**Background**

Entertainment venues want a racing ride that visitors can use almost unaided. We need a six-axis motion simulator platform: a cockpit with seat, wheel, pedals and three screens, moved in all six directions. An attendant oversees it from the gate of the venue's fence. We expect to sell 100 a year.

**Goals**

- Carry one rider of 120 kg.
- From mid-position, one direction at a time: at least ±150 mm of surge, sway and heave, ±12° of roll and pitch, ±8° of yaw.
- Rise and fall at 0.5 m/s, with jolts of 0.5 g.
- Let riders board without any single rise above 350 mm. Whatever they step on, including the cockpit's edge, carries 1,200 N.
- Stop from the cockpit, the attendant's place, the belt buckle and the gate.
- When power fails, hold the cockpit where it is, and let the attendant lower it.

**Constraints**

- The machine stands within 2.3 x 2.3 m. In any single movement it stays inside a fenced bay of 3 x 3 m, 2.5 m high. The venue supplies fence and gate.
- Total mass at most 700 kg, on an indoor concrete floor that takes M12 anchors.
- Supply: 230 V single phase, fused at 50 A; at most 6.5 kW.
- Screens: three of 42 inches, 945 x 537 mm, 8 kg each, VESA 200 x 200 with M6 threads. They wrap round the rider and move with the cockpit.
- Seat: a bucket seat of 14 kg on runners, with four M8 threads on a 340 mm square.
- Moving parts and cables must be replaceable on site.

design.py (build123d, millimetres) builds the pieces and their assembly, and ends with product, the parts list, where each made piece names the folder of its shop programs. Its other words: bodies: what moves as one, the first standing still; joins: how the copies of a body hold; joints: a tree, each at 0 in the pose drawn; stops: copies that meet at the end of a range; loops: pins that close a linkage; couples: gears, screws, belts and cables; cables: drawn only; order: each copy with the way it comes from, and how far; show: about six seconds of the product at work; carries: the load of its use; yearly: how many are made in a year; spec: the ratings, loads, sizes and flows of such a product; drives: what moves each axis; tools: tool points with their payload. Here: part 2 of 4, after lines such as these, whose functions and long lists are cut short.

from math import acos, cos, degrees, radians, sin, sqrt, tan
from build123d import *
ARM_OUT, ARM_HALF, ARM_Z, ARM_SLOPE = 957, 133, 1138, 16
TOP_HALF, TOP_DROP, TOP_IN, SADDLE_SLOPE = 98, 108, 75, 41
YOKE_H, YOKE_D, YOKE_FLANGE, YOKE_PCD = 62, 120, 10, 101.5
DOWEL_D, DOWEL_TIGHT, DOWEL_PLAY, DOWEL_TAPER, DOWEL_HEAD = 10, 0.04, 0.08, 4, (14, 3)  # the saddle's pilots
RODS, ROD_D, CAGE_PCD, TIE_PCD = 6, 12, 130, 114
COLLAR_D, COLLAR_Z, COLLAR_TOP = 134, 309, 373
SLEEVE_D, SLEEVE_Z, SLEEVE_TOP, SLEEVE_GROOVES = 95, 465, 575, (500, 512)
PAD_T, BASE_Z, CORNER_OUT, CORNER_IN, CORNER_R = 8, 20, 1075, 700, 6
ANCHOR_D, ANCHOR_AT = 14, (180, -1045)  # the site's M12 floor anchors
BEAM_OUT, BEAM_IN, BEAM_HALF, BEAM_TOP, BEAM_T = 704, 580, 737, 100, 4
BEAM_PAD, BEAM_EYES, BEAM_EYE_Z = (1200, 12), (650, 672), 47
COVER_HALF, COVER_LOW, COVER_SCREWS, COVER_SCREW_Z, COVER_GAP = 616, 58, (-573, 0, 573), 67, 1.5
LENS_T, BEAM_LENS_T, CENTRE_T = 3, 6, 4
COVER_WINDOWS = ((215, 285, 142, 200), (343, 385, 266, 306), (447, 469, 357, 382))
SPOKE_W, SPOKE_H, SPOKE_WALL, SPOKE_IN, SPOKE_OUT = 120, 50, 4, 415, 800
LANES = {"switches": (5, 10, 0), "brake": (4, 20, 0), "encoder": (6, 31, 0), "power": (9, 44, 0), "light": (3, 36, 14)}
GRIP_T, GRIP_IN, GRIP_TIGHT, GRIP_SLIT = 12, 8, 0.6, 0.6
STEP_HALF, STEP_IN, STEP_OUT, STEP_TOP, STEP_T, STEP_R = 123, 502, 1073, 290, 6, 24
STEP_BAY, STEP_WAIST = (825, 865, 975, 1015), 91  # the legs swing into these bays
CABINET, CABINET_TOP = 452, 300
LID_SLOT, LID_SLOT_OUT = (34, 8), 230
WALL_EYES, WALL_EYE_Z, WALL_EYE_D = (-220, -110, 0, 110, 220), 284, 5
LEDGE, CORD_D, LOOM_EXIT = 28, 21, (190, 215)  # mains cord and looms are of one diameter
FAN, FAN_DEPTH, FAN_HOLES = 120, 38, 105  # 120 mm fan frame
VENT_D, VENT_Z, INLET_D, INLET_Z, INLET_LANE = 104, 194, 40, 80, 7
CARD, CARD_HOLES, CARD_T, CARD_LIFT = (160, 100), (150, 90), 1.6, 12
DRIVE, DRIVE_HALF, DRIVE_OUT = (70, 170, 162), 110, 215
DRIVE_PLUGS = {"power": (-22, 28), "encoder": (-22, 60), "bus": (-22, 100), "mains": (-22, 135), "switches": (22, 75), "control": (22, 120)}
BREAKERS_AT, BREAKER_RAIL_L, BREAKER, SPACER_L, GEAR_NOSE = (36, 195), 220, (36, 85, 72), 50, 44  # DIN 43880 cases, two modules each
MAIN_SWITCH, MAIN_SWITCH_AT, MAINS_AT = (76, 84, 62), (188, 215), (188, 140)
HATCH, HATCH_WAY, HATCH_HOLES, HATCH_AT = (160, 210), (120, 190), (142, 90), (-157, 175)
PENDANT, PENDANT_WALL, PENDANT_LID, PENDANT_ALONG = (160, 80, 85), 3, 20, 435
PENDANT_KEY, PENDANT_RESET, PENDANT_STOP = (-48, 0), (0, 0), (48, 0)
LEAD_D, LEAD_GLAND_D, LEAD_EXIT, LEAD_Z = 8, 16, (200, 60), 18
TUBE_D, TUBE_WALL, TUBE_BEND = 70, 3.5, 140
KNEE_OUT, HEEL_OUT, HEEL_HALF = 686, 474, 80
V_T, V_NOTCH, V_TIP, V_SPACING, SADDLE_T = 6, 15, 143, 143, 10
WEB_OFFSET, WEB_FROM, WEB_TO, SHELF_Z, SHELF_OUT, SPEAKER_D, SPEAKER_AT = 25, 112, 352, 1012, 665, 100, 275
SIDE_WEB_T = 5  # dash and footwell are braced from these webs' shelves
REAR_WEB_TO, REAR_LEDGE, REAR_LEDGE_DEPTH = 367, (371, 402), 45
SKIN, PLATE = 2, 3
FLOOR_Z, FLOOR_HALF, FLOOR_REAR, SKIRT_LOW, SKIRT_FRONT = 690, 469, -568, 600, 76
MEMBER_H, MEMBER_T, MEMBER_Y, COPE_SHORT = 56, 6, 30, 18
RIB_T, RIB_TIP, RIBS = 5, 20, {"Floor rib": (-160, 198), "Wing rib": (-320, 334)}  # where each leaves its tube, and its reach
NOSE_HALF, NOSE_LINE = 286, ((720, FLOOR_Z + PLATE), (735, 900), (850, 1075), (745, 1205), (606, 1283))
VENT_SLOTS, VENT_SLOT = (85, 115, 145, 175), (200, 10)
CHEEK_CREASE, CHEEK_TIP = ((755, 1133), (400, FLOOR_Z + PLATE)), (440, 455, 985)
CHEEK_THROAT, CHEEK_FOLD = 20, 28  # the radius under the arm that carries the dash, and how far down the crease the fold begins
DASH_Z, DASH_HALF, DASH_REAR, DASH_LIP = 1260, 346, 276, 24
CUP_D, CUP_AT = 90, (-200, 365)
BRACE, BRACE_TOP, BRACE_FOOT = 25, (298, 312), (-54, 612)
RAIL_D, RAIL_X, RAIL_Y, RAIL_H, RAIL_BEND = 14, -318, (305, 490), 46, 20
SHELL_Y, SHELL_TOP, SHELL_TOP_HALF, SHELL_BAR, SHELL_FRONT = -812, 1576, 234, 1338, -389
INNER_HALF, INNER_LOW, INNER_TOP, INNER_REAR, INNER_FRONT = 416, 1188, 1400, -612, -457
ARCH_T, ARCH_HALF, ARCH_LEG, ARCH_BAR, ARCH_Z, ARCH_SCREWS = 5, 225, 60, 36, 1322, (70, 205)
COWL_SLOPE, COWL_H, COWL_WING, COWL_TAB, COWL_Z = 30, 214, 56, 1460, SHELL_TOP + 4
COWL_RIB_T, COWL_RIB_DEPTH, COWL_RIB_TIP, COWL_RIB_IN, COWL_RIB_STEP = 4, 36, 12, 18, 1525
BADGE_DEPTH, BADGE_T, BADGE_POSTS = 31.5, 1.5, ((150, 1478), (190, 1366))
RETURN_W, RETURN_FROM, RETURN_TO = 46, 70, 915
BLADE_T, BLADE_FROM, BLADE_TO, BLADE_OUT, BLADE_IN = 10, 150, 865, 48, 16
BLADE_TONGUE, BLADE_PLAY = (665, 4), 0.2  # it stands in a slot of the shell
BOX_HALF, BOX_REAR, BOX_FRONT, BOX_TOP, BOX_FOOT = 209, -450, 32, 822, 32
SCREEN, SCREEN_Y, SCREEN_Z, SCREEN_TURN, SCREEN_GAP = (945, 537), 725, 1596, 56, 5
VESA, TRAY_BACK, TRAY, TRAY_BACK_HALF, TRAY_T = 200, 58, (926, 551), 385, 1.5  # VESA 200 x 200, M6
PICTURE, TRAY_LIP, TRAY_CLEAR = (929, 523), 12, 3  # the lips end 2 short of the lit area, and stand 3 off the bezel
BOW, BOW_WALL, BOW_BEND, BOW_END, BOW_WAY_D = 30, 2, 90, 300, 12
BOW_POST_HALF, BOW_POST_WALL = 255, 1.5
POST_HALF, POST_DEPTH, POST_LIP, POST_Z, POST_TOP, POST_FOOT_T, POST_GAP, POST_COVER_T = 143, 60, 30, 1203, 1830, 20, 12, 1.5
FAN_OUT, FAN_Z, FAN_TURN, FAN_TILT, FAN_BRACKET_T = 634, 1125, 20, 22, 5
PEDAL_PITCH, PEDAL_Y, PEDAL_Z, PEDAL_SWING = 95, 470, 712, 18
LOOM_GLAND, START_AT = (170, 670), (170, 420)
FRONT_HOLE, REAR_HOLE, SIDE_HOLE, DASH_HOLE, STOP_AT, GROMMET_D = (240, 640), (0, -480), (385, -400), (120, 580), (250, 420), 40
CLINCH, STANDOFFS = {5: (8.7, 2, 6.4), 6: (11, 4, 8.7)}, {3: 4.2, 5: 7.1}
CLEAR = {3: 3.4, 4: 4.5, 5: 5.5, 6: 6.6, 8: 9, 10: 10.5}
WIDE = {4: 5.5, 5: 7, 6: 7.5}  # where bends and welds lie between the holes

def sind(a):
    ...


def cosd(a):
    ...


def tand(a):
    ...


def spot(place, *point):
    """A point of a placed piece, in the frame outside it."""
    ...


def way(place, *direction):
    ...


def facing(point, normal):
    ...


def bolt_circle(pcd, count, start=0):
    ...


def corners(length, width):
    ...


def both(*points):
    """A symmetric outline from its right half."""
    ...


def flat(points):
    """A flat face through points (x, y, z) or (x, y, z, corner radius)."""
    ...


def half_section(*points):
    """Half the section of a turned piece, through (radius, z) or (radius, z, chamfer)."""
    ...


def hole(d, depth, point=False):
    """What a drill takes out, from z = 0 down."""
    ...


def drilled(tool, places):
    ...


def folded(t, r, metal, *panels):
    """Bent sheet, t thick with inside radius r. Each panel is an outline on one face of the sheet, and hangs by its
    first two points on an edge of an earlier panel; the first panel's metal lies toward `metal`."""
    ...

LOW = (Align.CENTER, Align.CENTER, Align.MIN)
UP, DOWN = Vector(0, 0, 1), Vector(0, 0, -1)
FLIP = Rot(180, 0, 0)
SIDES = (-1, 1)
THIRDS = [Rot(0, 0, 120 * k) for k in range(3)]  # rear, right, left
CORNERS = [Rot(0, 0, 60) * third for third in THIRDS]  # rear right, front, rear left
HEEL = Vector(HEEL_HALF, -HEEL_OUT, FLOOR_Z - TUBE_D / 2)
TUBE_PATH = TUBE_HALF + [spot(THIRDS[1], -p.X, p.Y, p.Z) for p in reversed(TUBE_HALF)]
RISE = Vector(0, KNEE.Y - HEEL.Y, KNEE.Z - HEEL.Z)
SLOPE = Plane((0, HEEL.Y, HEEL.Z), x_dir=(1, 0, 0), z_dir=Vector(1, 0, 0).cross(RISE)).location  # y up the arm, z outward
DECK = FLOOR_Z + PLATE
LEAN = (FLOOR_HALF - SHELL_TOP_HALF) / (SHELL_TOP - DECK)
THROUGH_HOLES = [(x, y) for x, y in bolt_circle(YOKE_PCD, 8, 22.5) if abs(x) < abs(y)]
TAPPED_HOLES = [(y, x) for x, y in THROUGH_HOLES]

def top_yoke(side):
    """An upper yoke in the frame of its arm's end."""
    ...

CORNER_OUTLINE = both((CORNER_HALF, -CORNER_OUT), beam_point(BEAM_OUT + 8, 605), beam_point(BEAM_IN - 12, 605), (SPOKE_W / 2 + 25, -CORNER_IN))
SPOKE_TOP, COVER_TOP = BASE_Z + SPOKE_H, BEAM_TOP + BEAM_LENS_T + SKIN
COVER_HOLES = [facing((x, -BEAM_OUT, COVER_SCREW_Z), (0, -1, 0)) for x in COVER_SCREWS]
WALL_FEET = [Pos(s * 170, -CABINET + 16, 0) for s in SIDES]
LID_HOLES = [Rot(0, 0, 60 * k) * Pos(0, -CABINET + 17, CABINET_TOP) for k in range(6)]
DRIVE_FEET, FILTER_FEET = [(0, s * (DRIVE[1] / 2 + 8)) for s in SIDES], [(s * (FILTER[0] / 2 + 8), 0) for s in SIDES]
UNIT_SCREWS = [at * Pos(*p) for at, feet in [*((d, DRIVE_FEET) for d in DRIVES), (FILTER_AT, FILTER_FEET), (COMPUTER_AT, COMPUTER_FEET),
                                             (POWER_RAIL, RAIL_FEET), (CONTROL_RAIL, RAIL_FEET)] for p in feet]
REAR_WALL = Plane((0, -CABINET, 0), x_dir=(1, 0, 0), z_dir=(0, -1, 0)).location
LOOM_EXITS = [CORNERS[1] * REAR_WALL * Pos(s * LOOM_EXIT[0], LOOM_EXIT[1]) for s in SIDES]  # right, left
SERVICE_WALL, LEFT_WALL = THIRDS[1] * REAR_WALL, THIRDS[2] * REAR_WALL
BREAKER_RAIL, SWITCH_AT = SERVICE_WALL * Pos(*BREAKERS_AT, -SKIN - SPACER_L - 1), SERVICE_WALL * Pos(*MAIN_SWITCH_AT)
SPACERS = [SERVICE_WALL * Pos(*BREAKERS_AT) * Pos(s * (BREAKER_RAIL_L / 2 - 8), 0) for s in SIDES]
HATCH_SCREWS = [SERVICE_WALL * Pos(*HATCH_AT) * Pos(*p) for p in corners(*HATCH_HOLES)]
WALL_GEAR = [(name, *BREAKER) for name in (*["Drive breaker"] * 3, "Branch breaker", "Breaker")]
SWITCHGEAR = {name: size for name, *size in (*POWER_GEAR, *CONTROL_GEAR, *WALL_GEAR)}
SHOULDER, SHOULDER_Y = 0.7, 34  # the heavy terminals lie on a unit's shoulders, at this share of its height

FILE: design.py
PENDANT_GLAND = facing((PENDANT[0] / 2, 0, LEAD_Z), (1, 0, 0))
ANCHORS = both(ANCHOR_AT)
LID_EARTH_OUT = 370
# earth studs, each on its sheet's far face: base, cabinet wall, lid and dash
EARTHS = ((Pos(-20, -235, BASE_Z - CENTRE_T), CENTRE_T), (SERVICE_WALL * Pos(40, 90) * FLIP, SKIN),
          (THIRDS[1] * Pos(70, -LID_EARTH_OUT, CABINET_TOP + SKIN) * FLIP, SKIN), (Pos(55, 560, DASH_Z) * FLIP, PLATE))
STUD_D, STUD_L, LUG_T, LUG_L = 5, 12, 1, 20


def stud_hole(k):
    at, thickness = EARTHS[k]
    return at * FLIP * hole(STUD_D, thickness)


def corner_sketch():
    return flat([(x, y, 0, CORNER_R) for x, y in CORNER_OUTLINE])


def make_corner_plate():
    thickness = BASE_Z - PAD_T
    with BuildPart() as plate:
        extrude(corner_sketch(), thickness, UP)
        add(drilled(hole(ANCHOR_D, thickness), [(*p, thickness) for p in ANCHORS]), mode=Mode.SUBTRACT)
    return plate.part


def make_floor_pad():
    with BuildPart() as pad:
        extrude(corner_sketch(), PAD_T, UP)
        add(drilled(hole(ANCHOR_D, PAD_T), [(*p, PAD_T) for p in ANCHORS]), mode=Mode.SUBTRACT)
    return pad.part


def make_beam_pad():
    with BuildPart() as pad:
        Box(*BEAM_PAD, BASE_Z, align=LOW)
    return pad.part


def make_centre_plate():
    with BuildPart() as plate:
        with BuildSketch(Plane.XY.offset(BASE_Z)) as outline:
            RegularPolygon(CABINET + 2, 6, major_radius=False)
            fillet(outline.vertices(), 6)
        extrude(amount=-CENTRE_T)
        add(drilled(hole(4, CENTRE_T), UNIT_SCREWS + [third * at * Pos(0, 0, BASE_Z) for third in THIRDS for at in WALL_FEET]), mode=Mode.SUBTRACT)
        add(drilled(hole(STANDOFFS[3], CENTRE_T), [(x, y, BASE_Z) for x, y in corners(*CARD_HOLES)]), mode=Mode.SUBTRACT)
        add(stud_hole(0), mode=Mode.SUBTRACT)
    return plate.part


def make_beam():
    def wall(y):
        return [(x, y, z) for x, z in [(-BEAM_HALF, BASE_Z), (BEAM_HALF, BASE_Z),
                                       *both((BEAM_HALF, 42), (640, 74), (COVER_HALF - 6, 74), (COVER_HALF - 6, BEAM_TOP))]]

    with BuildPart() as beam:
        add(folded(BEAM_T, BEAM_T, UP, [(x, y, BASE_Z) for x, y in both((BEAM_HALF, -BEAM_OUT), (BEAM_HALF, -BEAM_IN))],
                   wall(-BEAM_OUT), wall(-BEAM_IN)))
        add(drilled(hole(4, BEAM_T), COVER_HOLES), mode=Mode.SUBTRACT)
        add(drilled(hole(6, BEAM_T), [facing((s * x, -BEAM_IN, BEAM_EYE_Z), (0, 1, 0)) for x in BEAM_EYES for s in SIDES]), mode=Mode.SUBTRACT)
    return beam.part


def make_beam_cover():
    out, inside = -BEAM_OUT - SKIN, -BEAM_IN + SKIN + COVER_GAP
    near, far = -BEAM_OUT + 10, -BEAM_IN - 10

    def wall(y):
        return [(-COVER_HALF, y, COVER_TOP), (COVER_HALF, y, COVER_TOP), (COVER_HALF, y, COVER_LOW, 10), (-COVER_HALF, y, COVER_LOW, 10)]

    with BuildPart() as cover:
        add(folded(SKIN, SKIN, DOWN, [(x, y, COVER_TOP) for x, y in both((COVER_HALF, out), (COVER_HALF, inside))], wall(out), wall(inside)))
        windows = [both((155, near), (85, far))] + [[(s * a, near), (s * b, near), (s * d, far), (s * c, far)]
                                                    for a, b, c, d in COVER_WINDOWS for s in SIDES]
        for window in windows:
            extrude(flat([(x, y, COVER_TOP) for x, y in window]), SKIN, DOWN, mode=Mode.SUBTRACT)
        add(drilled(hole(WIDE[4], SKIN), [at * Pos(0, 0, SKIN) for at in COVER_HOLES]), mode=Mode.SUBTRACT)
    return cover.part


def make_lens(length, width, thickness=LENS_T):
    with BuildPart() as lens:
        with BuildSketch():
            RectangleRounded(length, width, 4)
        extrude(amount=thickness)
    return lens.part


def make_beam_lens():
    return make_lens(1000, BEAM_OUT - BEAM_IN - 3, BEAM_LENS_T)


def make_spoke():
    with BuildPart() as spoke:
        with BuildSketch(Plane.XZ.offset(SPOKE_IN)):
            with Locations((0, BASE_Z + SPOKE_H / 2)):
                RectangleRounded(SPOKE_W, SPOKE_H, 2 * SPOKE_WALL)
                RectangleRounded(SPOKE_W - 2 * SPOKE_WALL, SPOKE_H - 2 * SPOKE_WALL, SPOKE_WALL, mode=Mode.SUBTRACT)
        extrude(amount=SPOKE_OUT - SPOKE_IN)
    return spoke.part


def make_spoke_grommet():
    """The plugs pass the open spoke first. Then each cable is laid into its slit, and the grommet is pushed into the spoke's mouth; it stands
    proud, so that it can be pulled out again."""
    with BuildPart() as grommet:
        with BuildSketch():
            RectangleRounded(SPOKE_W - 2 * SPOKE_WALL + GRIP_TIGHT, SPOKE_H - 2 * SPOKE_WALL + GRIP_TIGHT, SPOKE_WALL + GRIP_TIGHT / 2)
            for d, x, y in LANES.values():
                with Locations(*{(x, y), (-x, y)}):
                    Circle(d / 2, mode=Mode.SUBTRACT)
                    Rectangle(GRIP_SLIT, SPOKE_H, align=(Align.CENTER, Align.MIN if y else Align.MAX), mode=Mode.SUBTRACT)
        extrude(amount=GRIP_T)
    return grommet.part


LOOM_OUT, LOOM_TIES = (COLLAR_D + CORD_D + 1) / 2, (COLLAR_TOP + 25, SLEEVE_Z - 15)


def make_loom_tie():
    with BuildPart() as tie:
        for grow, mode in ((1.2, Mode.ADD), (0, Mode.SUBTRACT)):
            rod, loom, apart = ROD_D / 2, CORD_D / 2 + 0.5, LOOM_OUT - TIE_PCD / 2
            slope = degrees(acos((rod - loom) / apart))
            with BuildSketch():
                Circle(rod + grow)
                with Locations((apart, 0)):
                    Circle(loom + grow)
                Polygon(*[(x + (r + grow) * cosd(slope), s * (r + grow) * sind(slope))
                          for x, r, s in ((0, rod, -1), (apart, loom, -1), (apart, loom, 1), (0, rod, 1))], align=None)
            extrude(amount=8, mode=mode)
    return tie.part


def make_step():
    def edge(y, z):
        return [(-STEP_HALF, -y, z), (STEP_HALF, -y, z)]

    with BuildPart() as step:
        add(folded(STEP_T, STEP_R, DOWN, edge(STEP_OUT, STEP_TOP) + edge(STEP_IN, STEP_TOP)[::-1],
                   edge(STEP_OUT, STEP_TOP) + edge(STEP_OUT, BASE_Z)[::-1], edge(STEP_IN, STEP_TOP) + edge(STEP_IN, SPOKE_TOP)[::-1]))
        bay = ((STEP_HALF + 1,), (STEP_WAIST, 40), (STEP_WAIST, 40), (STEP_HALF + 1,))
        for s in SIDES:
            extrude(flat([(s * x, -y, STEP_TOP, *r) for y, (x, *r) in zip(STEP_BAY, bay)]), STEP_T, DOWN, mode=Mode.SUBTRACT)
    return step.part


def cabinet_half(middle):
    """Three faces of the hexagon about that direction. Each has a tab for the lid; one toward a beam has a foot, one toward a corner a notch."""
    half = CABINET * tand(30)
    walls, flanges = [], []
    for step in (0, -60, 60):
        turn, hinge = Rot(0, 0, middle + step), -half if step > 0 else half
        free = -hinge * (1 - (SKIN * 0.6 / half if step else 0))
        notch = [(s * (SPOKE_W / 2 + 8), z) for s,
                 z in ((-1, BASE_Z), (-1, SPOKE_TOP + 8), (1, SPOKE_TOP + 8), (1, BASE_Z))][::1 if hinge > 0 else -1]
        footed = (middle + step) % 120 == 0
        outline = [(hinge, BASE_Z), (hinge, CABINET_TOP), (free, CABINET_TOP), (free, BASE_Z), *([] if footed else notch)]
        walls.append([tuple(spot(turn, x, -CABINET, z)) for x, z in outline])
        for end, z in ((20, CABINET_TOP), (200, BASE_Z))[:1 + footed]:
            flanges.append([tuple(spot(turn, x, -CABINET + y, z)) for x, y in ((-end, 0), (end, 0), (end, LEDGE), (-end, LEDGE))])
    return folded(SKIN, SKIN, way(Rot(0, 0, middle), 0, 1, 0), *walls, *flanges)


def make_cabinet_rear():
    with BuildPart() as wall:
        add(cabinet_half(0))
        add(drilled(hole(VENT_D, SKIN), [REAR_WALL * Pos(0, VENT_Z)]) + drilled(hole(INLET_D, SKIN), [REAR_WALL * Pos(0, INLET_Z)]),
            mode=Mode.SUBTRACT)
        add(drilled(hole(CLEAR[4], SKIN), [REAR_WALL * Pos(x, VENT_Z + y) for x, y in corners(FAN_HOLES, FAN_HOLES)]), mode=Mode.SUBTRACT)
        add(drilled(hole(CLINCH[5][2], SKIN), LID_HOLES[:2] + LID_HOLES[5:]), mode=Mode.SUBTRACT)
        add(drilled(hole(WIDE[4], SKIN), [at * Pos(0, 0, BASE_Z + SKIN) for at in WALL_FEET]), mode=Mode.SUBTRACT)
    return wall.part


def make_cabinet_front():
    with BuildPart() as wall:
        add(cabinet_half(180))
        add(drilled(hole(CLINCH[5][2], SKIN), LID_HOLES[2:5]) + [stud_hole(1)], mode=Mode.SUBTRACT)
        add(drilled(hole(INLET_D + 0.5, SKIN), LOOM_EXITS), mode=Mode.SUBTRACT)
        add(drilled(hole(WIDE[4], SKIN), [third * at * Pos(0, 0, BASE_Z + SKIN) for third in THIRDS[1:] for at in WALL_FEET]), mode=Mode.SUBTRACT)
        with BuildSketch(Plane(CORNERS[1] * REAR_WALL)):  # air inlet
            with Locations((0, VENT_Z)), GridLocations(1, 18, 1, 6):
                SlotOverall(220, 8)
        with BuildSketch(Plane(SERVICE_WALL)):  # the breakers' window and the way to the battery
            with Locations(BREAKERS_AT):
                RectangleRounded(len(WALL_GEAR) * BREAKER[0] + 3, GEAR_NOSE + 2, 1)
            with Locations(HATCH_AT):
                RectangleRounded(*HATCH_WAY, 8)
        extrude(amount=-SKIN, mode=Mode.SUBTRACT)
        extrude(SWITCH_AT * keyed_round(0.3), -SKIN, mode=Mode.SUBTRACT)
        for d, places in ((INLET_D + 0.5, [SERVICE_WALL * Pos(*MAINS_AT)]), (LEAD_GLAND_D + 0.5, [LEFT_WALL * Pos(*LEAD_EXIT)]),
                          (CLEAR[4], SPACERS), (CLINCH[5][2], HATCH_SCREWS)):
            add(drilled(hole(d, SKIN), places), mode=Mode.SUBTRACT)
        add(drilled(hole(WALL_EYE_D, SKIN), [LEFT_WALL * Pos(x, WALL_EYE_Z) for x in WALL_EYES]), mode=Mode.SUBTRACT)
    return wall.part


def make_battery_hatch():
    with BuildPart() as hatch:
        with BuildSketch():
            RectangleRounded(*HATCH, 8)
            with Locations(*corners(*HATCH_HOLES)):
                Circle(CLEAR[5] / 2, mode=Mode.SUBTRACT)
        extrude(amount=SKIN)
    return hatch.part


def make_cabinet_lid():
    with BuildPart() as lid:
        with BuildSketch(Plane.XY.offset(CABINET_TOP)) as outline:
            RegularPolygon(CABINET, 6, major_radius=False)
            fillet(outline.vertices(), 2 * SKIN)
            with Locations(THIRDS[2] * Pos(0, -LID_SLOT_OUT)):
                SlotOverall(*LID_SLOT, mode=Mode.SUBTRACT)
        extrude(amount=SKIN)
        add(drilled(hole(WIDE[5], SKIN), [at * Pos(0, 0, SKIN) for at in LID_HOLES]) + [stud_hole(2)], mode=Mode.SUBTRACT)
    return lid.part


def make_motion_card():
    with BuildPart() as card:
        with BuildSketch():
            Rectangle(*CARD)
            with Locations(*corners(*CARD_HOLES)):
                Circle(1.6, mode=Mode.SUBTRACT)
        extrude(amount=CARD_T)
    return card.part


def boxed_unit(size, feet):
    """A bought unit in a case, with a lug at each foot."""
    with BuildPart() as unit:
        with BuildSketch():
            RectangleRounded(size[0], size[1], 3)
        extrude(amount=size[2])
        with BuildSketch():
            with Locations(*feet):
                Rectangle(18, 18)
                Circle(CLEAR[4] / 2, mode=Mode.SUBTRACT)
        extrude(amount=SKIN)
    return unit.part


def cased_unit(size, d, feet):
    """A bought unit in a case, tapped underneath."""
    with BuildPart() as unit:
        with BuildSketch():
            RectangleRounded(size[0], size[1], 4)
        extrude(amount=size[2])
        add(drilled(hole(d, 2.5 * d), [Pos(*p) * FLIP for p in feet]), mode=Mode.SUBTRACT)
    return unit.part


def make_servo_drive():
    with BuildPart() as drive:
        add(boxed_unit(DRIVE, DRIVE_FEET))
        with Locations((DRIVE[0] / 2, 20, 5)), GridLocations(1, 12, 1, 9):
            Box(30, 7, DRIVE[2], align=LOW, mode=Mode.SUBTRACT)
        with Locations(*[(x, -DRIVE[1] / 2, z) for x, z in DRIVE_PLUGS.values()]):
            Box(18, 20, 22)
    return drive.part


def make_din_rail(length):  # EN 60715, 35 x 7.5
    with BuildPart() as rail:
        with BuildSketch(Plane.YZ):
            Polygon(*both((13.5, 0), (13.5, 6.5), (17.5, 6.5), (17.5, 7.5), (12.5, 7.5), (12.5, 1)), align=None)
        extrude(amount=length / 2, both=True)
        add(drilled(hole(CLEAR[4], 2), [(s * (length / 2 - 8), 0, 1) for s in SIDES]), mode=Mode.SUBTRACT)
    return rail.part


def make_switchgear(name):
    width, depth, height = SWITCHGEAR[name]
    with BuildPart() as unit:
        with BuildSketch(Plane.YZ):
            Polygon(*both((0, 7.5), (17.5, 7.5), (17.5, 6.5), (15, 6.5), (15, 3), (depth / 2, 3), (depth / 2, SHOULDER * height),
                          (GEAR_NOSE / 2, SHOULDER * height), (GEAR_NOSE / 2, height)), align=None)
        extrude(amount=width / 2, both=True)
    return unit.part


def make_breaker(name, test_button=True):
    with BuildPart() as breaker:
        add(make_switchgear(name))
        with Locations((0, -6, BREAKER[2])):
            Box(BREAKER[0] - 8, 6, 8, align=LOW)
            if test_button:
                with Locations((0, 20)):
                    Box(8, 5, 2, align=LOW)
    return breaker.part


def make_rail_spacer():
    with BuildPart() as spacer:
        with BuildSketch():
            RegularPolygon(4, 6, major_radius=False)
            Circle(2, mode=Mode.SUBTRACT)
        extrude(amount=-SPACER_L)
    return spacer.part


def make_fan():
    with BuildPart() as fan:
        with BuildSketch():
            RectangleRounded(FAN, FAN, 7)
            Circle(FAN / 2 - 3, mode=Mode.SUBTRACT)
            with Locations(*corners(FAN_HOLES, FAN_HOLES)):
                Circle(CLEAR[4] / 2, mode=Mode.SUBTRACT)
        extrude(amount=FAN_DEPTH)
        with BuildSketch(Plane.XY.offset(6)):  # the frame is open between its flanges, but for a sleeve round each screw
            Circle(FAN)
            Circle(FAN / 2 + 6, mode=Mode.SUBTRACT)
            for angle in (45, -45):
                SlotCenterToCenter(FAN_HOLES * sqrt(2), 10, rotation=angle, mode=Mode.SUBTRACT)
        extrude(amount=FAN_DEPTH - 12, mode=Mode.SUBTRACT)
        with Locations((0, 0, 4)):
            Cylinder(24, FAN_DEPTH - 4, align=LOW)
        with Locations((0, 0, FAN_DEPTH - 3)):
            Box(FAN - 3, 5, 3, align=LOW)
            Box(5, FAN - 3, 3, align=LOW)
        with Locations((0, 0, FAN_DEPTH / 2 - 1)), PolarLocations(37, 7):
            Box(34, 30, 1.5, rotation=(40, 0, 0))
    return fan.part


def make_wind_fan():
    """Its frame is closed at the sides, with a terminal slot underneath."""
    with BuildPart() as fan:
        add(make_fan())
        with BuildSketch():
            RectangleRounded(FAN, FAN, 7)
            RectangleRounded(FAN - 4, FAN - 4, 5, mode=Mode.SUBTRACT)
        extrude(amount=FAN_DEPTH)
        with Locations((0, -FAN / 2, FAN_DEPTH / 2)):
            Box(6, 4, 18, mode=Mode.SUBTRACT)
    return fan.part


def make_fan_guard():
    with BuildPart() as guard:
        with BuildSketch():
            for radius in range(58, 10, -8):
                Circle(radius)
                Circle(radius - 2, mode=Mode.SUBTRACT)
            for turn in (45, -45):
                Rectangle(FAN_HOLES * sqrt(2), 3, rotation=turn)
            with Locations(*corners(FAN_HOLES, FAN_HOLES)):
                Circle(5)
                Circle(CLEAR[4] / 2, mode=Mode.SUBTRACT)
        extrude(amount=2)
    return guard.part


def make_gland():  # M40 x 1.5
    with BuildPart() as gland:
        revolve(half_section((CORD_D / 2, -12), (INLET_D / 2, -12), (INLET_D / 2, 0), (27, 0), (27, 6), (23, 6), (23, 30, 6),
                             (CORD_D / 2, 30)), Axis.Z)
    return gland.part


def make_lead_gland():  # M16 x 1.5
    with BuildPart() as gland:
        revolve(half_section((LEAD_D / 2, -9), (LEAD_GLAND_D / 2, -9), (LEAD_GLAND_D / 2, 0), (11, 0), (11, 4), (10, 4), (10, 25, 3),
                             (LEAD_D / 2, 25)), Axis.Z)
    return gland.part


def make_earth_lug():
    with BuildPart() as lug:
        with BuildSketch():
            Circle(5)
            Rectangle(LUG_L, 5, align=(Align.MIN, Align.CENTER))
            Circle(STUD_D / 2 + 0.15, mode=Mode.SUBTRACT)
        extrude(amount=LUG_T)
        with Locations((LUG_L - 4, 0, 0)):
            Box(8, 6, 6, align=LOW)
    return lug.part


BUTTON_STEM = ((0, -45), (10, -45), (10, -14), (11, -14), (11, 0), (15, 0))


def make_stop_button():  # 22 mm panel hole
    with BuildPart() as button:
        revolve(half_section(*BUTTON_STEM, (15, 6), (10, 6), (10, 16), (20, 16), (20, 28, 5), (0, 28)), Axis.Z)
    return button.part


def make_reset_button():  # 22 mm panel hole
    with BuildPart() as button:
        revolve(half_section(*BUTTON_STEM, (15, 10, 1), (12, 10), (12, 8), (0, 8)), Axis.Z)
    return button.part


def make_lowering_key():  # 22 mm panel hole
    with BuildPart() as switch:
        revolve(half_section(*BUTTON_STEM, (15, 10, 1), (10, 10), (10, 20, 1), (0, 20)), Axis.Z)
        with BuildSketch(Plane.XZ):
            with Locations((0, 30)):
                RectangleRounded(22, 24, 6)
        extrude(amount=1.5, both=True)
    return switch.part


def keyed_round(play):
    """The 22 mm panel hole of IEC 60947-5-1, with its keyway."""
    with BuildSketch() as outline:
        Circle((22 + play) / 2)
        Rectangle(3 + play, 12.8 + play / 2, align=(Align.CENTER, Align.MIN))
    return outline.sketch


def make_main_switch():
    with BuildPart() as switch:
        with BuildSketch(Plane.XY.offset(-SKIN)):
            RectangleRounded(*MAIN_SWITCH[:2], 4)
        extrude(amount=-MAIN_SWITCH[2])
        extrude(keyed_round(0), -16, mode=Mode.SUBTRACT)
    return switch.part


def make_switch_handle():  # 22 mm panel hole
    with BuildPart() as handle:
        revolve(half_section((0, 0), (33, 0), (33, 14, 3), (0, 14)), Axis.Z)
        extrude(keyed_round(0), -15)
        with BuildSketch():
            SlotOverall(62, 14)
        extrude(amount=34)
        with Locations(facing((20, 0, 24), (0, 1, 0))):  # for a padlock
            Cylinder(4, 14, mode=Mode.SUBTRACT)
    return handle.part


def make_blind_grommet():
    seat = INLET_D / 2
    with BuildPart() as grommet:
        revolve(half_section((0, 0), (seat - 3, 0), (seat - 3, 2), (seat + 1, 2), (seat + 1, 0), (seat, 0), (seat, -SKIN), (seat + 1, -SKIN),
                             (seat + 1, -SKIN - 2), (0, -SKIN - 2)), Axis.Z)
        add(drilled(hole(6, SKIN + 2), both((INLET_LANE, 0))), mode=Mode.SUBTRACT)
    return grommet.part


def pendant_shell(height):
    """Half of the pendant's case, open away from z = 0."""
    with BuildPart() as shell:
        with BuildSketch():
            RectangleRounded(*PENDANT[:2], 8)
        extrude(amount=height)
        offset(amount=-PENDANT_WALL, openings=shell.faces().sort_by(Axis.Z)[-1 if height > 0 else 0])
    return shell.part


def make_pendant_box():
    with BuildPart() as box:
        add(pendant_shell(PENDANT[2] - PENDANT_LID))
        add(drilled(hole(LEAD_GLAND_D + 0.5, PENDANT_WALL), [PENDANT_GLAND]), mode=Mode.SUBTRACT)
    return box.part


def make_pendant_lid():
    with BuildPart() as lid:
        add(pendant_shell(-PENDANT_LID))
        add(drilled(hole(22.3, PENDANT_WALL), [PENDANT_STOP, PENDANT_RESET, PENDANT_KEY]), mode=Mode.SUBTRACT)
        with Locations(*corners(PENDANT[0] - 20, PENDANT[1] - 20)):  # its captive screws
            Cylinder(4, 1.5, align=LOW)
    return lid.part


def make_light_strip(length):
    with BuildPart() as strip:
        Box(length, 8, 3, align=LOW)
    return strip.part


# ================================================================ cockpit frame
def make_main_tube():
    """Its ends stay open, and are deburred."""
    with BuildPart() as tube:
        with BuildLine() as path:
            FilletPolyline(*TUBE_PATH, radius=TUBE_BEND)
        with BuildSketch(Plane(TUBE_PATH[0], z_dir=TUBE_PATH[1] - TUBE_PATH[0])):
            Circle(TUBE_D / 2)
            Circle(TUBE_D / 2 - TUBE_WALL, mode=Mode.SUBTRACT)
        sweep(path=path.line)
    return tube.part


def make_v_plate():
    outline = [(0, V_NOTCH, 0), (ARM_HALF - 10, 28, 0), (ARM_HALF, -28, 0), (0, -V_TIP, 0, 34), (-ARM_HALF, -28, 0), (10 - ARM_HALF, 28, 0)]
    with BuildPart() as plate:
        extrude(flat(outline), V_T, DOWN)
        add(drilled(hole(TUBE_D + 0.2, V_T), [(s * ARM_HALF, 0, 0) for s in SIDES]), mode=Mode.SUBTRACT)
    return plate.part


SADDLE_HOLES = [top_yoke(s) * Pos(x, y, -YOKE_H - SADDLE_T) * FLIP for s in SIDES for x, y in TAPPED_HOLES]
SADDLE_SEATS = [top_yoke(s) * Pos(x, y, -YOKE_H) for s in SIDES for x, y in THROUGH_HOLES if s * x * y > 0]


def make_saddle():
    middle = spot(top_yoke(1), 0, 0, -YOKE_H)
    keel = middle.Y - middle.X * tand(SADDLE_SLOPE)
    tube = (top_yoke(1).inverse() * Pos(ARM_HALF, 0, 0)).position
    rim = spot(top_yoke(1), tube.X - TUBE_D / 2, 0, -YOKE_H)
    near, far = -1 - V_T, -1 - V_SPACING
    with BuildPart() as saddle:
        add(folded(SADDLE_T, 1.2 * SADDLE_T, (0, 1, 0),
                   *[[(0, keel, near), (0, keel, far), (s * rim.X, rim.Y, far), (s * rim.X, rim.Y, near)] for s in SIDES]))
        add(drilled(hole(CLEAR[8], SADDLE_T), SADDLE_HOLES) + drilled(hole(DOWEL_D, SADDLE_T), SADDLE_SEATS), mode=Mode.SUBTRACT)
    return saddle.part


def make_saddle_pilot():
    """Two are driven through the saddle into the spare holes of each upper yoke: their tapers draw it into line, and they take its shear."""
    nose, shank, head, top = (CLEAR[8] - DOWEL_PLAY) / 2, (DOWEL_D + DOWEL_TIGHT) / 2, DOWEL_HEAD[0] / 2, -SADDLE_T - DOWEL_HEAD[1]
    with BuildPart() as dowel:
        revolve(half_section((0, top), (head, top, 0.8), (head, -SADDLE_T), (shank, -SADDLE_T), (shank, -2), (nose, -0.5),
                             (nose, YOKE_FLANGE - DOWEL_TAPER), (nose - 1.5, YOKE_FLANGE), (0, YOKE_FLANGE)), Axis.Z)
    return dowel.part


def web_half(up, t=PLATE):
    """Half the width of a web that meets both tubes, so far up the arm."""
    return HEEL_HALF + (ARM_HALF - HEEL_HALF) * up / RISE.length - sqrt((TUBE_D / 2) ** 2 - (WEB_OFFSET - t) ** 2) - 0.2


AMPLIFIER, AMPLIFIER_AT = (108, 190, 36), SLOPE * Pos(0, 255, WEB_OFFSET - PLATE) * Rot(0, 180, 0)
AMPLIFIER_HOLES = corners(92, 170)
SPEAKER = SLOPE * Pos(0, SPEAKER_AT, SIDE_WEB_T - WEB_OFFSET)
SPEAKER_HOLES = bolt_circle(SPEAKER_D + 16, 4, 45)

def make_rear_web():
    with BuildPart() as web:
        extrude(flat([tuple(spot(SLOPE, x, y, WEB_OFFSET)) for x, y in both((web_half(WEB_FROM), WEB_FROM), (web_half(REAR_WEB_TO), REAR_WEB_TO))]),
                PLATE, way(SLOPE, 0, 0, -1))
        add(drilled(hole(CLEAR[4], PLATE), [AMPLIFIER_AT * Pos(x, y, -PLATE) * FLIP for x, y in AMPLIFIER_HOLES]), mode=Mode.SUBTRACT)
    return web.part


def make_rear_ledge():
    low, top = REAR_LEDGE
    _, edge, height = spot(SLOPE, 0, top, WEB_OFFSET)
    half = HEEL_HALF + (ARM_HALF - HEEL_HALF) * (height - PLATE - HEEL.Z) / RISE.Z - TUBE_D / 2 - 0.16  # the shelf's ends lie on the tubes too
    outline = both((web_half(low), low), (web_half(top - 10), top - 10), (half, top - 8), (half, top))
    with BuildPart() as ledge:
        add(folded(PLATE, PLATE, way(SLOPE, 0, 0, -1), [tuple(spot(SLOPE, x, y, WEB_OFFSET)) for x, y in outline],
                   [(-half, edge, height), (half, edge, height), *[(x, edge + REAR_LEDGE_DEPTH, height, 8) for x in (half, -half)]]))
    return ledge.part


def make_side_web():
    top = (SHELF_Z - spot(SLOPE, 0, 0, -WEB_OFFSET).Z) / RISE.normalized().Z
    edge, shelf, t = spot(SLOPE, 0, top, -WEB_OFFSET).Y, 75, SIDE_WEB_T
    outline = both((web_half(WEB_FROM, t), WEB_FROM), (web_half(WEB_TO, t), WEB_TO), (shelf, top - 8), (shelf, top))
    with BuildPart() as web:
        add(folded(t, t, way(SLOPE, 0, 0, 1), [tuple(spot(SLOPE, x, y, -WEB_OFFSET)) for x, y in outline],
                   [(-shelf, edge, SHELF_Z), (shelf, edge, SHELF_Z), (shelf, -SHELF_OUT, SHELF_Z, 8), (-shelf, -SHELF_OUT, SHELF_Z, 8)]))
        add(drilled(hole(SPEAKER_D, t), [SPEAKER]) + drilled(hole(3, t), [SPEAKER * Pos(*p) for p in SPEAKER_HOLES]), mode=Mode.SUBTRACT)
    return web.part


SHELL_FEET = [(s * (FLOOR_HALF - 23), y) for s in SIDES for y in (FLOOR_REAR + 35, SHELL_FRONT - 35)]
INNER_FEET = [(s * (INNER_HALF - 23), y) for s in SIDES for y in (FLOOR_REAR + 30, INNER_FRONT - 25)]
BOX_FEET = [(s * (BOX_HALF + 17), y) for s in SIDES for y in (BOX_REAR + 40, -50)]
PEDAL_BOX, PEDAL_FEET = (340, 220, 36), corners(300, 170)
PEDALS_AT = Pos(0, PEDAL_Y + 20, DECK)
WOOFER, WOOFER_FEET, WOOFER_AT = (260, 220, 100), corners(200, 160), Pos(0, -170, DECK)
FLOOR_UNITS = [tuple(spot(at, *p))[:2] for at, feet in ((PEDALS_AT, PEDAL_FEET), (WOOFER_AT, WOOFER_FEET)) for p in feet]
FLOOR_HOLES = [FRONT_HOLE, REAR_HOLE, *both(SIDE_HOLE)]
SKIRT_WINDOW = ((-45, 668), (-80, 636), (-355, 636), (-378, 674), (-292, 674), (-288, 668))


def make_floor():
    front = NOSE_LINE[0][0] + 8
    outline = both((FLOOR_HALF, FLOOR_REAR), (FLOOR_HALF, SKIRT_FRONT + 20), (FLOOR_HALF, 290), (NOSE_HALF + 6, 400), (NOSE_HALF + 6, front))
    skirts = [[(s * FLOOR_HALF, FLOOR_REAR, DECK), (s * FLOOR_HALF, SKIRT_FRONT + 20, DECK), (s * FLOOR_HALF, SKIRT_FRONT - 30, SKIRT_LOW, 15),
               (s * FLOOR_HALF, FLOOR_REAR, SKIRT_LOW, 20)] for s in SIDES]
    bay = ((HEEL_HALF + 10, -350), (HEEL_HALF + 80, -390), (HEEL_HALF + 60, -450), (HEEL_HALF + 70, -700), (HEEL_HALF - 28, -700),
           (HEEL_HALF - 34, -440))
    with BuildPart() as floor:
        add(folded(PLATE, PLATE, DOWN, [(x, y, DECK) for x, y in outline], *skirts))
        for third in THIRDS:  # bays for the tubes
            for s in SIDES:
                extrude(third * flat([(s * x, y, DECK, 12) for x, y in bay]), PLATE, DOWN, mode=Mode.SUBTRACT)
        for s in SIDES:
            extrude(flat([(s * FLOOR_HALF, y, z) for y, z in SKIRT_WINDOW]), PLATE, (-s, 0, 0), mode=Mode.SUBTRACT)
        for d, places in ((WIDE[6], SHELL_FEET + INNER_FEET), (CLEAR[8], BOX_FEET), (CLEAR[6], FLOOR_UNITS), (GROMMET_D, FLOOR_HOLES),
                          (INLET_D + 0.5, both(LOOM_GLAND))):
            add(drilled(hole(d, PLATE), [(x, y, DECK) for x, y in places]), mode=Mode.SUBTRACT)
    return floor.part


def make_cross_member():
    """A rib under the floor; its ends are bent square to the tubes, and coped."""
    reach = 85
    knee = HEEL_HALF + (MEMBER_Y + HEEL_OUT) * tand(30) - reach / cosd(30)
    centre, end = ((knee + r * cosd(30), MEMBER_Y - r * sind(30)) for r in (reach, reach - COPE_SHORT))
    low = FLOOR_Z - MEMBER_H
    with BuildPart() as member:
        add(folded(MEMBER_T, 1.5 * MEMBER_T, (0, -1, 0), upright((-knee, MEMBER_Y), (knee, MEMBER_Y), low, FLOOR_Z),
                   *[upright((s * knee, MEMBER_Y), (s * end[0], end[1]), low, FLOOR_Z) for s in SIDES]))
        add(drilled(hole(TUBE_D + 0.2, MEMBER_T), [facing((s * centre[0], centre[1], HEEL.Z), (s * sind(30), cosd(30), 0)) for s in SIDES]),
            mode=Mode.SUBTRACT)
    return member.part


def rib_at(name, side):
    """On a side tube's axis, with x square to it and outward."""
    y = RIBS[name][0]
    return Pos(side * (HEEL_HALF + (y + HEEL_OUT) * tand(30)), y, HEEL.Z) * Rot(0, 0, 90 - 120 * side)


def make_rib(name):
    """Carries the floor's wing, where the rider steps on and the shell stands."""
    top, reach = TUBE_D / 2, RIBS[name][1]
    with BuildPart() as rib:
        with BuildSketch(Plane.XZ) as outline:
            Polygon((COPE_SHORT, top), (COPE_SHORT, top - MEMBER_H), (reach / 3, top - MEMBER_H), (reach, top - RIB_TIP), (reach, top), align=None)
            fillet(outline.vertices().group_by(Axis.X)[-1].sort_by(Axis.Y)[0], 8)
            Circle(TUBE_D / 2 + 0.1, mode=Mode.SUBTRACT)
        extrude(amount=RIB_T / 2, both=True)
    return rib.part


def make_floor_rib():
    return make_rib("Floor rib")


def make_wing_rib():
    return make_rib("Wing rib")


def nose_facet(k):
    """The outside of a facet of the nose, with y up it from its lower edge and z outward."""
    (y0, z0), (y1, z1) = NOSE_LINE[k:k + 2]
    return Plane((0, y0, z0), x_dir=(-1, 0, 0), z_dir=(0, z1 - z0, y0 - y1))


def nose_at(z):
    (y0, z0), (y1, z1) = NOSE_LINE[-2:]
    return y0 + (y1 - y0) * (z - z0) / (z1 - z0)


NOSE_LIGHT, NOSE_LIGHT_AT = (400, 26), 36


def make_nose():
    facets = [[(-NOSE_HALF, *low), (NOSE_HALF, *low), (NOSE_HALF, *high), (-NOSE_HALF, *high)] for low, high in zip(NOSE_LINE, NOSE_LINE[1:])]
    with BuildPart() as nose:
        add(folded(SKIN, SKIN, (0, -1, 0), *facets))
        with BuildSketch(nose_facet(0)):
            with Locations(*[(0, up) for up in VENT_SLOTS]):
                SlotOverall(*VENT_SLOT)
        with BuildSketch(nose_facet(2)):
            with Locations((0, NOSE_LIGHT_AT)):
                RectangleRounded(*NOSE_LIGHT, 4)
        extrude(amount=-SKIN, mode=Mode.SUBTRACT)
    return nose.part


def make_nose_lens():
    return make_lens(NOSE_LIGHT[0] + 24, NOSE_LIGHT[1] + 24)


def make_cheek_right():
    under = DASH_Z - PLATE
    side = [CHEEK_CREASE[1], *NOSE_LINE[:-1], (nose_at(under), under), (560, under), (*CHEEK_CREASE[0], CHEEK_THROAT)]
    top, low = (Vector(NOSE_HALF, *p) for p in CHEEK_CREASE)
    start, end = top + (low - top).normalized() * CHEEK_FOLD, top + (low - top) * 0.98
    with BuildPart() as cheek:
        add(folded(SKIN, SKIN, (1, 0, 0), [(NOSE_HALF, *p) for p in side], [start, end, (*CHEEK_TIP, 30)]))
    return cheek.part


def make_cheek_left():
    with BuildPart() as cheek:
        add(mirror(make_cheek_right(), Plane.YZ, mode=Mode.PRIVATE))
    return cheek.part


WHEEL_FEET = [(x, 390 + y) for x, y in corners(110, 90)]
HUB, HUB_FEET, HUB_AT = (220, 110, 50), [(s * 95, 0) for s in SIDES], Pos(-100, 560, DASH_Z - PLATE) * Rot(0, 180, 0)
PANEL, PANEL_AT = (210, 30, 136), (275, DASH_REAR, 1232)
PANEL_HOLES = [(x, DASH_Z - 15) for x in (195, 255)]


def make_dash():
    front, low = nose_at(DASH_Z) - 4.2, DASH_Z - DASH_LIP
    lips = [[(s * DASH_HALF, DASH_REAR + 7, DASH_Z), (s * DASH_HALF, 560, DASH_Z), (s * DASH_HALF, 560, low, 6),
             (s * DASH_HALF, DASH_REAR + 7, low)] for s in SIDES]
    rear = [(x, DASH_REAR, z) for x, z in ((7 - DASH_HALF, DASH_Z), (DASH_HALF - 7, DASH_Z), (DASH_HALF - 7, low), (7 - DASH_HALF, low))]
    with BuildPart() as dash:
        add(folded(PLATE, PLATE, DOWN, [(x, y, DASH_Z) for x,
                                        y in both((DASH_HALF, DASH_REAR), (DASH_HALF, 560), (NOSE_HALF + 8, front))], rear, *lips))
        hub = [tuple(spot(HUB_AT, *p))[:2] for p in HUB_FEET]
        for d, places in ((CLEAR[6], WHEEL_FEET), (CLEAR[4], hub), (22.3, [STOP_AT, START_AT]), (GROMMET_D, [DASH_HOLE]), (CUP_D, [CUP_AT])):
            add(drilled(hole(d, PLATE), [(x, y, DASH_Z) for x, y in places]), mode=Mode.SUBTRACT)
        add(drilled(hole(CLEAR[4], PLATE), [facing((x, DASH_REAR, z), (0, -1, 0)) for x, z in PANEL_HOLES]) + [stud_hole(3)], mode=Mode.SUBTRACT)
    return dash.part


def brace_line(side):
    foot = spot(THIRDS[1], BRACE_FOOT[0], -BRACE_FOOT[1], SHELF_Z)
    return Vector(side * foot.X, foot.Y, foot.Z), Vector(side * BRACE_TOP[0], BRACE_TOP[1], DASH_Z - PLATE)


BRACE_RUN = brace_line(1)[1] - brace_line(1)[0]
BRACE_MITRE = BRACE_RUN.get_angle(UP)


def brace_at(side):
    foot, top = brace_line(side)
    along = (top - foot).normalized()
    return Plane(foot, x_dir=along * along.Z - UP, z_dir=along).location


def make_dash_brace():
    with BuildPart() as brace:
        with BuildSketch(Plane.XY.offset(-BRACE)):
            RectangleRounded(BRACE, BRACE, 2 * SKIN)
            RectangleRounded(BRACE - 2 * SKIN, BRACE - 2 * SKIN, SKIN, mode=Mode.SUBTRACT)
        extrude(amount=BRACE_RUN.length + 2 * BRACE)
        for z, keep in ((0, Keep.TOP), (BRACE_RUN.length, Keep.BOTTOM)):
            split(bisect_by=Plane((0, 0, z), z_dir=(-sind(BRACE_MITRE), 0, cosd(BRACE_MITRE))), keep=keep)
    return brace.part


RAIL_PATH = [Vector(0, y, z) for y, z in ((RAIL_Y[0], 0), (RAIL_Y[0], RAIL_H), (RAIL_Y[1], RAIL_H), (RAIL_Y[1], 0))]


def make_grab_rail():
    with BuildPart() as rail:
        with BuildLine() as path:
            FilletPolyline(*RAIL_PATH, radius=RAIL_BEND)
        with BuildSketch(Plane(RAIL_PATH[0])):
            Circle(RAIL_D / 2)
        sweep(path=path.line)
    return rail.part


FAN_PLANE = Plane((0, 0, FAN_Z - SHELF_Z), x_dir=(1, 0, 0), z_dir=(0, -cosd(FAN_TILT), -sind(FAN_TILT))).location  # z away from the rider


def make_fan_bracket():
    half, stem, t = FAN / 2 + 3, 22, FAN_BRACKET_T
    _, toe, knee = spot(FAN_PLANE, 0, -half - 18, 0)
    plate = [(*spot(FAN_PLANE, x, y, 0), *r) for x, y, *r in both((stem, -half - 18), (stem, -half - 12), (half, -half, 8), (half, half, 8))]
    with BuildPart() as bracket:
        add(folded(t, t, (0, -1, 0), plate, [(-stem, toe, knee), (stem, toe, knee), (stem, toe, 0), (-stem, toe, 0)],
                   [(-stem, toe, 0), (stem, toe, 0), (stem, toe - 40, 0, 5), (-stem, toe - 40, 0, 5)]))
        add(drilled(hole(FAN - 6, t), [FAN_PLANE * FLIP]), mode=Mode.SUBTRACT)
        add(drilled(hole(CLEAR[4], t), [FAN_PLANE * Pos(*p) * FLIP for p in corners(FAN_HOLES, FAN_HOLES)]), mode=Mode.SUBTRACT)
    return bracket.part


# ================================================================ screens and their carrier
def screen_at(side):
    """The middle of a screen's face, with y away from the rider."""
    half = (SCREEN[0] + SCREEN_GAP) / 2
    return Pos(side * half, SCREEN_Y, SCREEN_Z) * Rot(0, 0, -side * SCREEN_TURN) * Pos(side * half, 0, 0)


BOW_FRONT = TRAY_BACK + TRAY_T
ARM_LINE = spot(THIRDS[1], 0, -1, 0)
POST_OUT = (spot(screen_at(1), 0, BOW_FRONT + BOW + POST_DEPTH / 2, 0).dot(way(screen_at(1), 0, 1, 0))) / ARM_LINE.dot(way(screen_at(1), 0, 1, 0))
POST_SHIFT = (screen_at(1).inverse() * Pos(ARM_LINE * POST_OUT)).position.X
POST_BOLTS = [(s * (POST_HALF - POST_LIP / 2 - 3), z) for s in SIDES for z in (-VESA / 2, VESA / 2)]
POST_STUDS = [(s * 100, z - SCREEN_Z) for s in SIDES for z in (POST_Z + 60, POST_TOP - 60)]
BOW_KNEE = (SCREEN[0] + SCREEN_GAP) / 2 + (BOW_FRONT + BOW / 2) * tand(SCREEN_TURN / 2)
BOW_PATH = [spot(screen_at(-1), -BOW_END, BOW_FRONT + BOW / 2, 0), *[Vector(s * BOW_KNEE, SCREEN_Y + BOW_FRONT + BOW / 2, SCREEN_Z) for s in SIDES],
            spot(screen_at(1), BOW_END, BOW_FRONT + BOW / 2, 0)]
# each screw passes one wall of the bow with its head, and clamps the other
BOW_HOLES = ([screen_at(k) * facing((s * VESA / 2, BOW_FRONT + BOW, 0), (0, 1, 0)) for k in (-1, 0, 1) for s in SIDES]
             + [screen_at(k) * facing((k * POST_SHIFT + x, BOW_FRONT, 0), (0, -1, 0)) for k in SIDES for x, _ in POST_BOLTS[::2]])


def post_at(side):
    return screen_at(side) * Pos(side * POST_SHIFT, BOW_FRONT + BOW, 0)


def make_post_foot():
    def crest(out):
        return ARM_Z + TUBE_D / 2 / cosd(ARM_SLOPE) + (ARM_OUT - out) * tand(ARM_SLOPE)

    near, far = POST_OUT - 46, POST_OUT + 42
    with BuildPart() as foot:
        with BuildSketch(Plane.YZ):
            Polygon((-far, crest(far)), (-near, crest(near)), (-near, POST_Z), (-far, POST_Z), align=None)
        extrude(amount=POST_FOOT_T / 2, both=True)
    return foot.part


def upright(a, b, low, high):
    return [(*a, low), (*a, high), (*b, high), (*b, low)]


def make_post():
    low, high = POST_Z - SCREEN_Z, POST_TOP - SCREEN_Z
    sides = [upright((s * POST_HALF, POST_DEPTH), (s * POST_HALF, 0), low, high) for s in SIDES]
    lips = [upright((s * POST_HALF, 0), (s * (POST_HALF - POST_LIP), 0), low, high) for s in SIDES]
    with BuildPart() as post:
        add(folded(PLATE, PLATE, (0, -1, 0), upright((-POST_HALF, POST_DEPTH), (POST_HALF, POST_DEPTH), low, high), *sides, *lips))
        add(drilled(hole(CLINCH[6][2], PLATE), [facing((x, 0, z), (0, -1, 0)) for x, z in POST_BOLTS]), mode=Mode.SUBTRACT)
        add(drilled(hole(STANDOFFS[5], PLATE), [facing((x, POST_DEPTH, z), (0, 1, 0)) for x, z in POST_STUDS]), mode=Mode.SUBTRACT)
        reach = corners(2 * (VESA / 2 + POST_SHIFT), VESA)  # ways for the driver to the screen's screws
        add(drilled(hole(18, PLATE), [facing((x, POST_DEPTH, z), (0, 1, 0)) for x, z in reach]), mode=Mode.SUBTRACT)
    return post.part


def make_post_cover():
    low, high, y, half = POST_Z - SCREEN_Z + 2, POST_TOP - SCREEN_Z, POST_DEPTH + POST_GAP + POST_COVER_T, POST_HALF + 6
    with BuildPart() as cover:
        add(folded(POST_COVER_T, POST_COVER_T, (0, -1, 0), upright((-half, y), (half, y), low, high),
                   *[upright((s * half, y), (s * half, y - 12), low, high) for s in SIDES]))
        add(drilled(hole(CLEAR[5], POST_COVER_T), [facing((x, y, z), (0, 1, 0)) for x, z in POST_STUDS]), mode=Mode.SUBTRACT)
    return cover.part


def make_screen_bow():
    with BuildPart() as bow:
        with BuildLine() as path:
            FilletPolyline(*BOW_PATH, radius=BOW_BEND)
        with BuildSketch(Plane(BOW_PATH[0], x_dir=UP, z_dir=BOW_PATH[1] - BOW_PATH[0])):
            RectangleRounded(BOW, BOW, 2 * BOW_WALL)
            RectangleRounded(BOW - 2 * BOW_WALL, BOW - 2 * BOW_WALL, BOW_WALL, mode=Mode.SUBTRACT)
        sweep(path=path.line)
        add(drilled(hole(WIDE[6], BOW + 1), BOW_HOLES) + drilled(hole(BOW_WAY_D, BOW / 2), BOW_HOLES), mode=Mode.SUBTRACT)
    return bow.part


def make_bow_post():
    with BuildPart() as post:
        with BuildSketch():
            RectangleRounded(BOW, BOW, 2 * BOW_POST_WALL)
            RectangleRounded(BOW - 2 * BOW_POST_WALL, BOW - 2 * BOW_POST_WALL, BOW_POST_WALL, mode=Mode.SUBTRACT)
        extrude(amount=BOW_POST_HALF, both=True)
    return post.part


def make_screen_tray():
    half, high, front = TRAY[0] / 2, TRAY[1] / 2, -TRAY_CLEAR - TRAY_T
    back = [(x, BOW_FRONT, z) for x, z in both((TRAY_BACK_HALF, -high), (TRAY_BACK_HALF, high))]
    ledge = [(-TRAY_BACK_HALF, BOW_FRONT), *both((TRAY_BACK_HALF, BOW_FRONT), (TRAY_BACK_HALF, BOW_FRONT - 12), (half, front + 16),
                                                 (half, front))[:-1]]
    lips = [[(-half, front, s * high), (half, front, s * high), (half, front, s * (high - TRAY_LIP)),
             (-half, front, s * (high - TRAY_LIP))] for s in SIDES]
    with BuildPart() as tray:
        add(folded(TRAY_T, TRAY_T, (0, -1, 0), back, *[[(x, y, s * high) for x, y in ledge] for s in SIDES], *lips))
        with BuildSketch(Plane.XZ.offset(-BOW_FRONT)):
            RectangleRounded(140, 440, 20)
            with GridLocations(480, 1, 2, 1):
                RectangleRounded(210, 440, 20)
            with Locations(*corners(VESA, VESA)):
                Circle(CLEAR[6] / 2)
        extrude(amount=TRAY_T, mode=Mode.SUBTRACT)
    return tray.part


def make_screen():
    with BuildPart() as screen:
        with BuildSketch(Plane.XZ):
            RectangleRounded(*SCREEN, 3)
        extrude(amount=-16)
        with BuildSketch(Plane.XZ):
            Rectangle(*PICTURE)
        extrude(amount=-1.5, mode=Mode.SUBTRACT)
        with BuildSketch(Plane.XZ.offset(-16)):
            RectangleRounded(760, 460, 20)
        with BuildSketch(Plane.XZ.offset(-54)):
            RectangleRounded(700, 400, 20)
        loft()
        bosses = [facing((x, TRAY_BACK - 1.6, z), (0, 1, 0)) for x, z in corners(VESA, VESA)]
        with Locations(*bosses):
            Cylinder(9, 4, align=(Align.CENTER, Align.CENTER, Align.MAX))
        add(drilled(hole(6, 16), bosses), mode=Mode.SUBTRACT)
    return screen.part


# ================================================================ rear shell
def leaning(foot, side, y, z, *radius):
    """A point on a side that leans in from the floor, where it stands so far from the middle."""
    return side * (foot - (z - DECK) * LEAN), y, z, *radius


def shell_foot(foot, side, rear, front):
    return [(side * foot, rear, DECK), (side * foot, front, DECK), (side * (foot - 38), front, DECK, 5), (side * (foot - 38), rear, DECK, 5)]


def on_shell(points, y):
    return [facing((s * x, y, z), (0, -1, 0)) for x, z in points for s in SIDES]


def band_edge(side):
    """The front edge of a band of the shell, outside: x up it, y forward of it, z to the left."""
    low, high = Vector(leaning(FLOOR_HALF, side, SHELL_FRONT, DECK)), Vector(leaning(FLOOR_HALF, side, SHELL_Y + 14, SHELL_TOP))
    return Plane(low, x_dir=high - low, z_dir=Vector(-1, 0, -side * LEAN)).location


def make_outer_shell():
    back = [leaning(FLOOR_HALF, s, SHELL_Y, z) for s, z in ((1, SHELL_BAR), (1, SHELL_TOP), (-1, SHELL_TOP), (-1, SHELL_BAR))]
    band = ((SHELL_Y, SHELL_BAR), (SHELL_Y, SHELL_TOP), (SHELL_Y + 14, SHELL_TOP), (SHELL_FRONT, DECK), (FLOOR_REAR, DECK))
    returns = [[spot(band_edge(s), x, 0, s * inward)
                for x, inward in ((RETURN_FROM, 0), (RETURN_TO, 0), (RETURN_TO - 20, RETURN_W), (RETURN_FROM, RETURN_W))] for s in SIDES]
    with BuildPart() as shell:
        add(folded(SKIN, SKIN, (0, 1, 0), back, *[[leaning(FLOOR_HALF, s, *p) for p in band] for s in SIDES],
                   *[shell_foot(FLOOR_HALF, s, FLOOR_REAR, SHELL_FRONT) for s in SIDES], *returns))
        add(drilled(hole(CLINCH[6][2], SKIN), [(x, y, DECK + SKIN) for x, y in SHELL_FEET]), mode=Mode.SUBTRACT)
        add(drilled(hole(CLEAR[5], SKIN), on_shell(BADGE_POSTS, SHELL_Y)), mode=Mode.SUBTRACT)
        with Locations(*[band_edge(s) * Pos((BLADE_FROM + BLADE_TO) / 2, 0, s * BLADE_IN) for s in SIDES]):
            Box(BLADE_TONGUE[0] + 2, 4 * SKIN, BLADE_T + BLADE_PLAY, mode=Mode.SUBTRACT)
    return shell.part


ARCH_HOLES = on_shell([(x, ARCH_Z) for x in ARCH_SCREWS], SHELL_Y + SKIN)


def make_shell_arch():
    """Stands on the rear tubes and holds the shell's back, so that its edge keeps clear of them."""
    front = SHELL_Y + 2 * SKIN + ARCH_T
    crest = ARM_Z + (ARM_OUT + front) * tand(ARM_SLOPE) + TUBE_D / 2 / cosd(ARM_SLOPE) - 0.85  # the tubes have begun to bend there
    low, under, top = crest - TUBE_D / 2 + 10, ARCH_Z - ARCH_BAR / 2, ARCH_Z + ARCH_BAR / 2
    inner, outer = ARM_HALF - ARCH_LEG / 2, ARM_HALF + ARCH_LEG / 2
    outline = both((inner, under, 20), (inner, low), (outer, low), (outer, under, 20), (ARCH_HALF, under, 8), (ARCH_HALF, top, 8))
    with BuildPart() as arch:
        extrude(flat([(x, front, *rest) for x, *rest in outline]), ARCH_T, (0, -1, 0))
        add(drilled(hole(TUBE_D + 0.2, ARCH_T), on_shell([(ARM_HALF, crest - TUBE_D / 2)], front - ARCH_T)), mode=Mode.SUBTRACT)
        add(drilled(hole(WIDE[6], SKIN + ARCH_T), ARCH_HOLES), mode=Mode.SUBTRACT)
    return arch.part


def make_inner_shell():
    y = SHELL_Y + SKIN
    back = [leaning(INNER_HALF, s, y, z) for s, z in ((1, INNER_LOW), (1, INNER_TOP), (-1, INNER_TOP), (-1, INNER_LOW))]
    wing = ((y, INNER_LOW), (y, INNER_TOP), (y + 30, INNER_TOP), (INNER_FRONT, DECK), (INNER_REAR, DECK, 35))
    crest = ARM_Z + (ARM_OUT + y) * tand(ARM_SLOPE)
    with BuildPart() as shell:
        add(folded(SKIN, SKIN, (0, 1, 0), back, *[[leaning(INNER_HALF, s, *p) for p in wing] for s in SIDES],
                   *[shell_foot(INNER_HALF, s, FLOOR_REAR + 2, INNER_FRONT) for s in SIDES]))
        add(drilled(hole(TUBE_D + 8, SKIN), on_shell([(ARM_HALF, crest)], y)), mode=Mode.SUBTRACT)
        add(drilled(hole(CLINCH[6][2], SKIN), [(*p, DECK + SKIN) for p in INNER_FEET] + ARCH_HOLES), mode=Mode.SUBTRACT)
        add(drilled(hole(CLEAR[5], SKIN), on_shell(BADGE_POSTS[1:], y)), mode=Mode.SUBTRACT)
    return shell.part


def make_cowl():
    root, half = Vector(0, SHELL_Y + SKIN, COWL_Z), SHELL_TOP_HALF + 1
    up, inward = Vector(0, sind(COWL_SLOPE), cosd(COWL_SLOPE)), Vector(0, cosd(COWL_SLOPE), -sind(COWL_SLOPE))

    def wing(side, rise, out, *radius):
        return *(root + up * rise + inward * out * sind(COWL_WING) + Vector(side * (half + out * cosd(COWL_WING)), 0, 0)), *radius

    back = [wing(s, rise, 0) for s, rise in ((1, 0), (1, COWL_H), (-1, COWL_H), (-1, 0))]
    tab = [(x, root.Y, z) for x, z in ((10 - half, root.Z), (half - 10, root.Z), (half - 10, COWL_TAB), (10 - half, COWL_TAB))]
    with BuildPart() as cowl:
        add(folded(SKIN, SKIN, inward, back, *[[wing(s, 5, 0), wing(s, COWL_H, 0), wing(s, 312, 205, 50), wing(s, 182, 228, 45)]
                                               for s in SIDES], tab))
        add(drilled(hole(CLEAR[5], SKIN), on_shell(BADGE_POSTS[:1], root.Y)), mode=Mode.SUBTRACT)
    return cowl.part


def cowl_rib_at(side):
    """Inside the shell's top corner, with x forward and y up the band."""
    return Plane((side * (SHELL_TOP_HALF - COWL_RIB_IN), SHELL_Y + SKIN, SHELL_TOP), x_dir=(0, 1, 0), z_dir=(1, 0, side * LEAN)).location


def make_cowl_rib():
    """Bridges the cowl's bend, and leads a pull on a wing into the shell's corner."""
    stretch = sqrt(1 + LEAN ** 2)
    knee, top = COWL_Z - SKIN * tand(COWL_SLOPE / 2) - COWL_RIB_T / 2 * LEAN / stretch, COWL_Z + (COWL_H - 15) * cosd(COWL_SLOPE)
    reach, foot = SKIN + (top - knee) * tand(COWL_SLOPE), INNER_TOP + 4
    outline = ((0, foot), (COWL_RIB_TIP, foot, 6), (COWL_RIB_DEPTH, knee - 10, 60), (reach + COWL_RIB_TIP, top - 7, 6), (reach, top), (SKIN, knee, 4),
               (SKIN, COWL_RIB_STEP), (0, COWL_RIB_STEP - 4))
    with BuildPart() as rib:
        extrude(flat([(x, (z - SHELL_TOP) * stretch, -COWL_RIB_T / 2, *r) for x, z, *r in outline]), COWL_RIB_T, UP)
    return rib.part
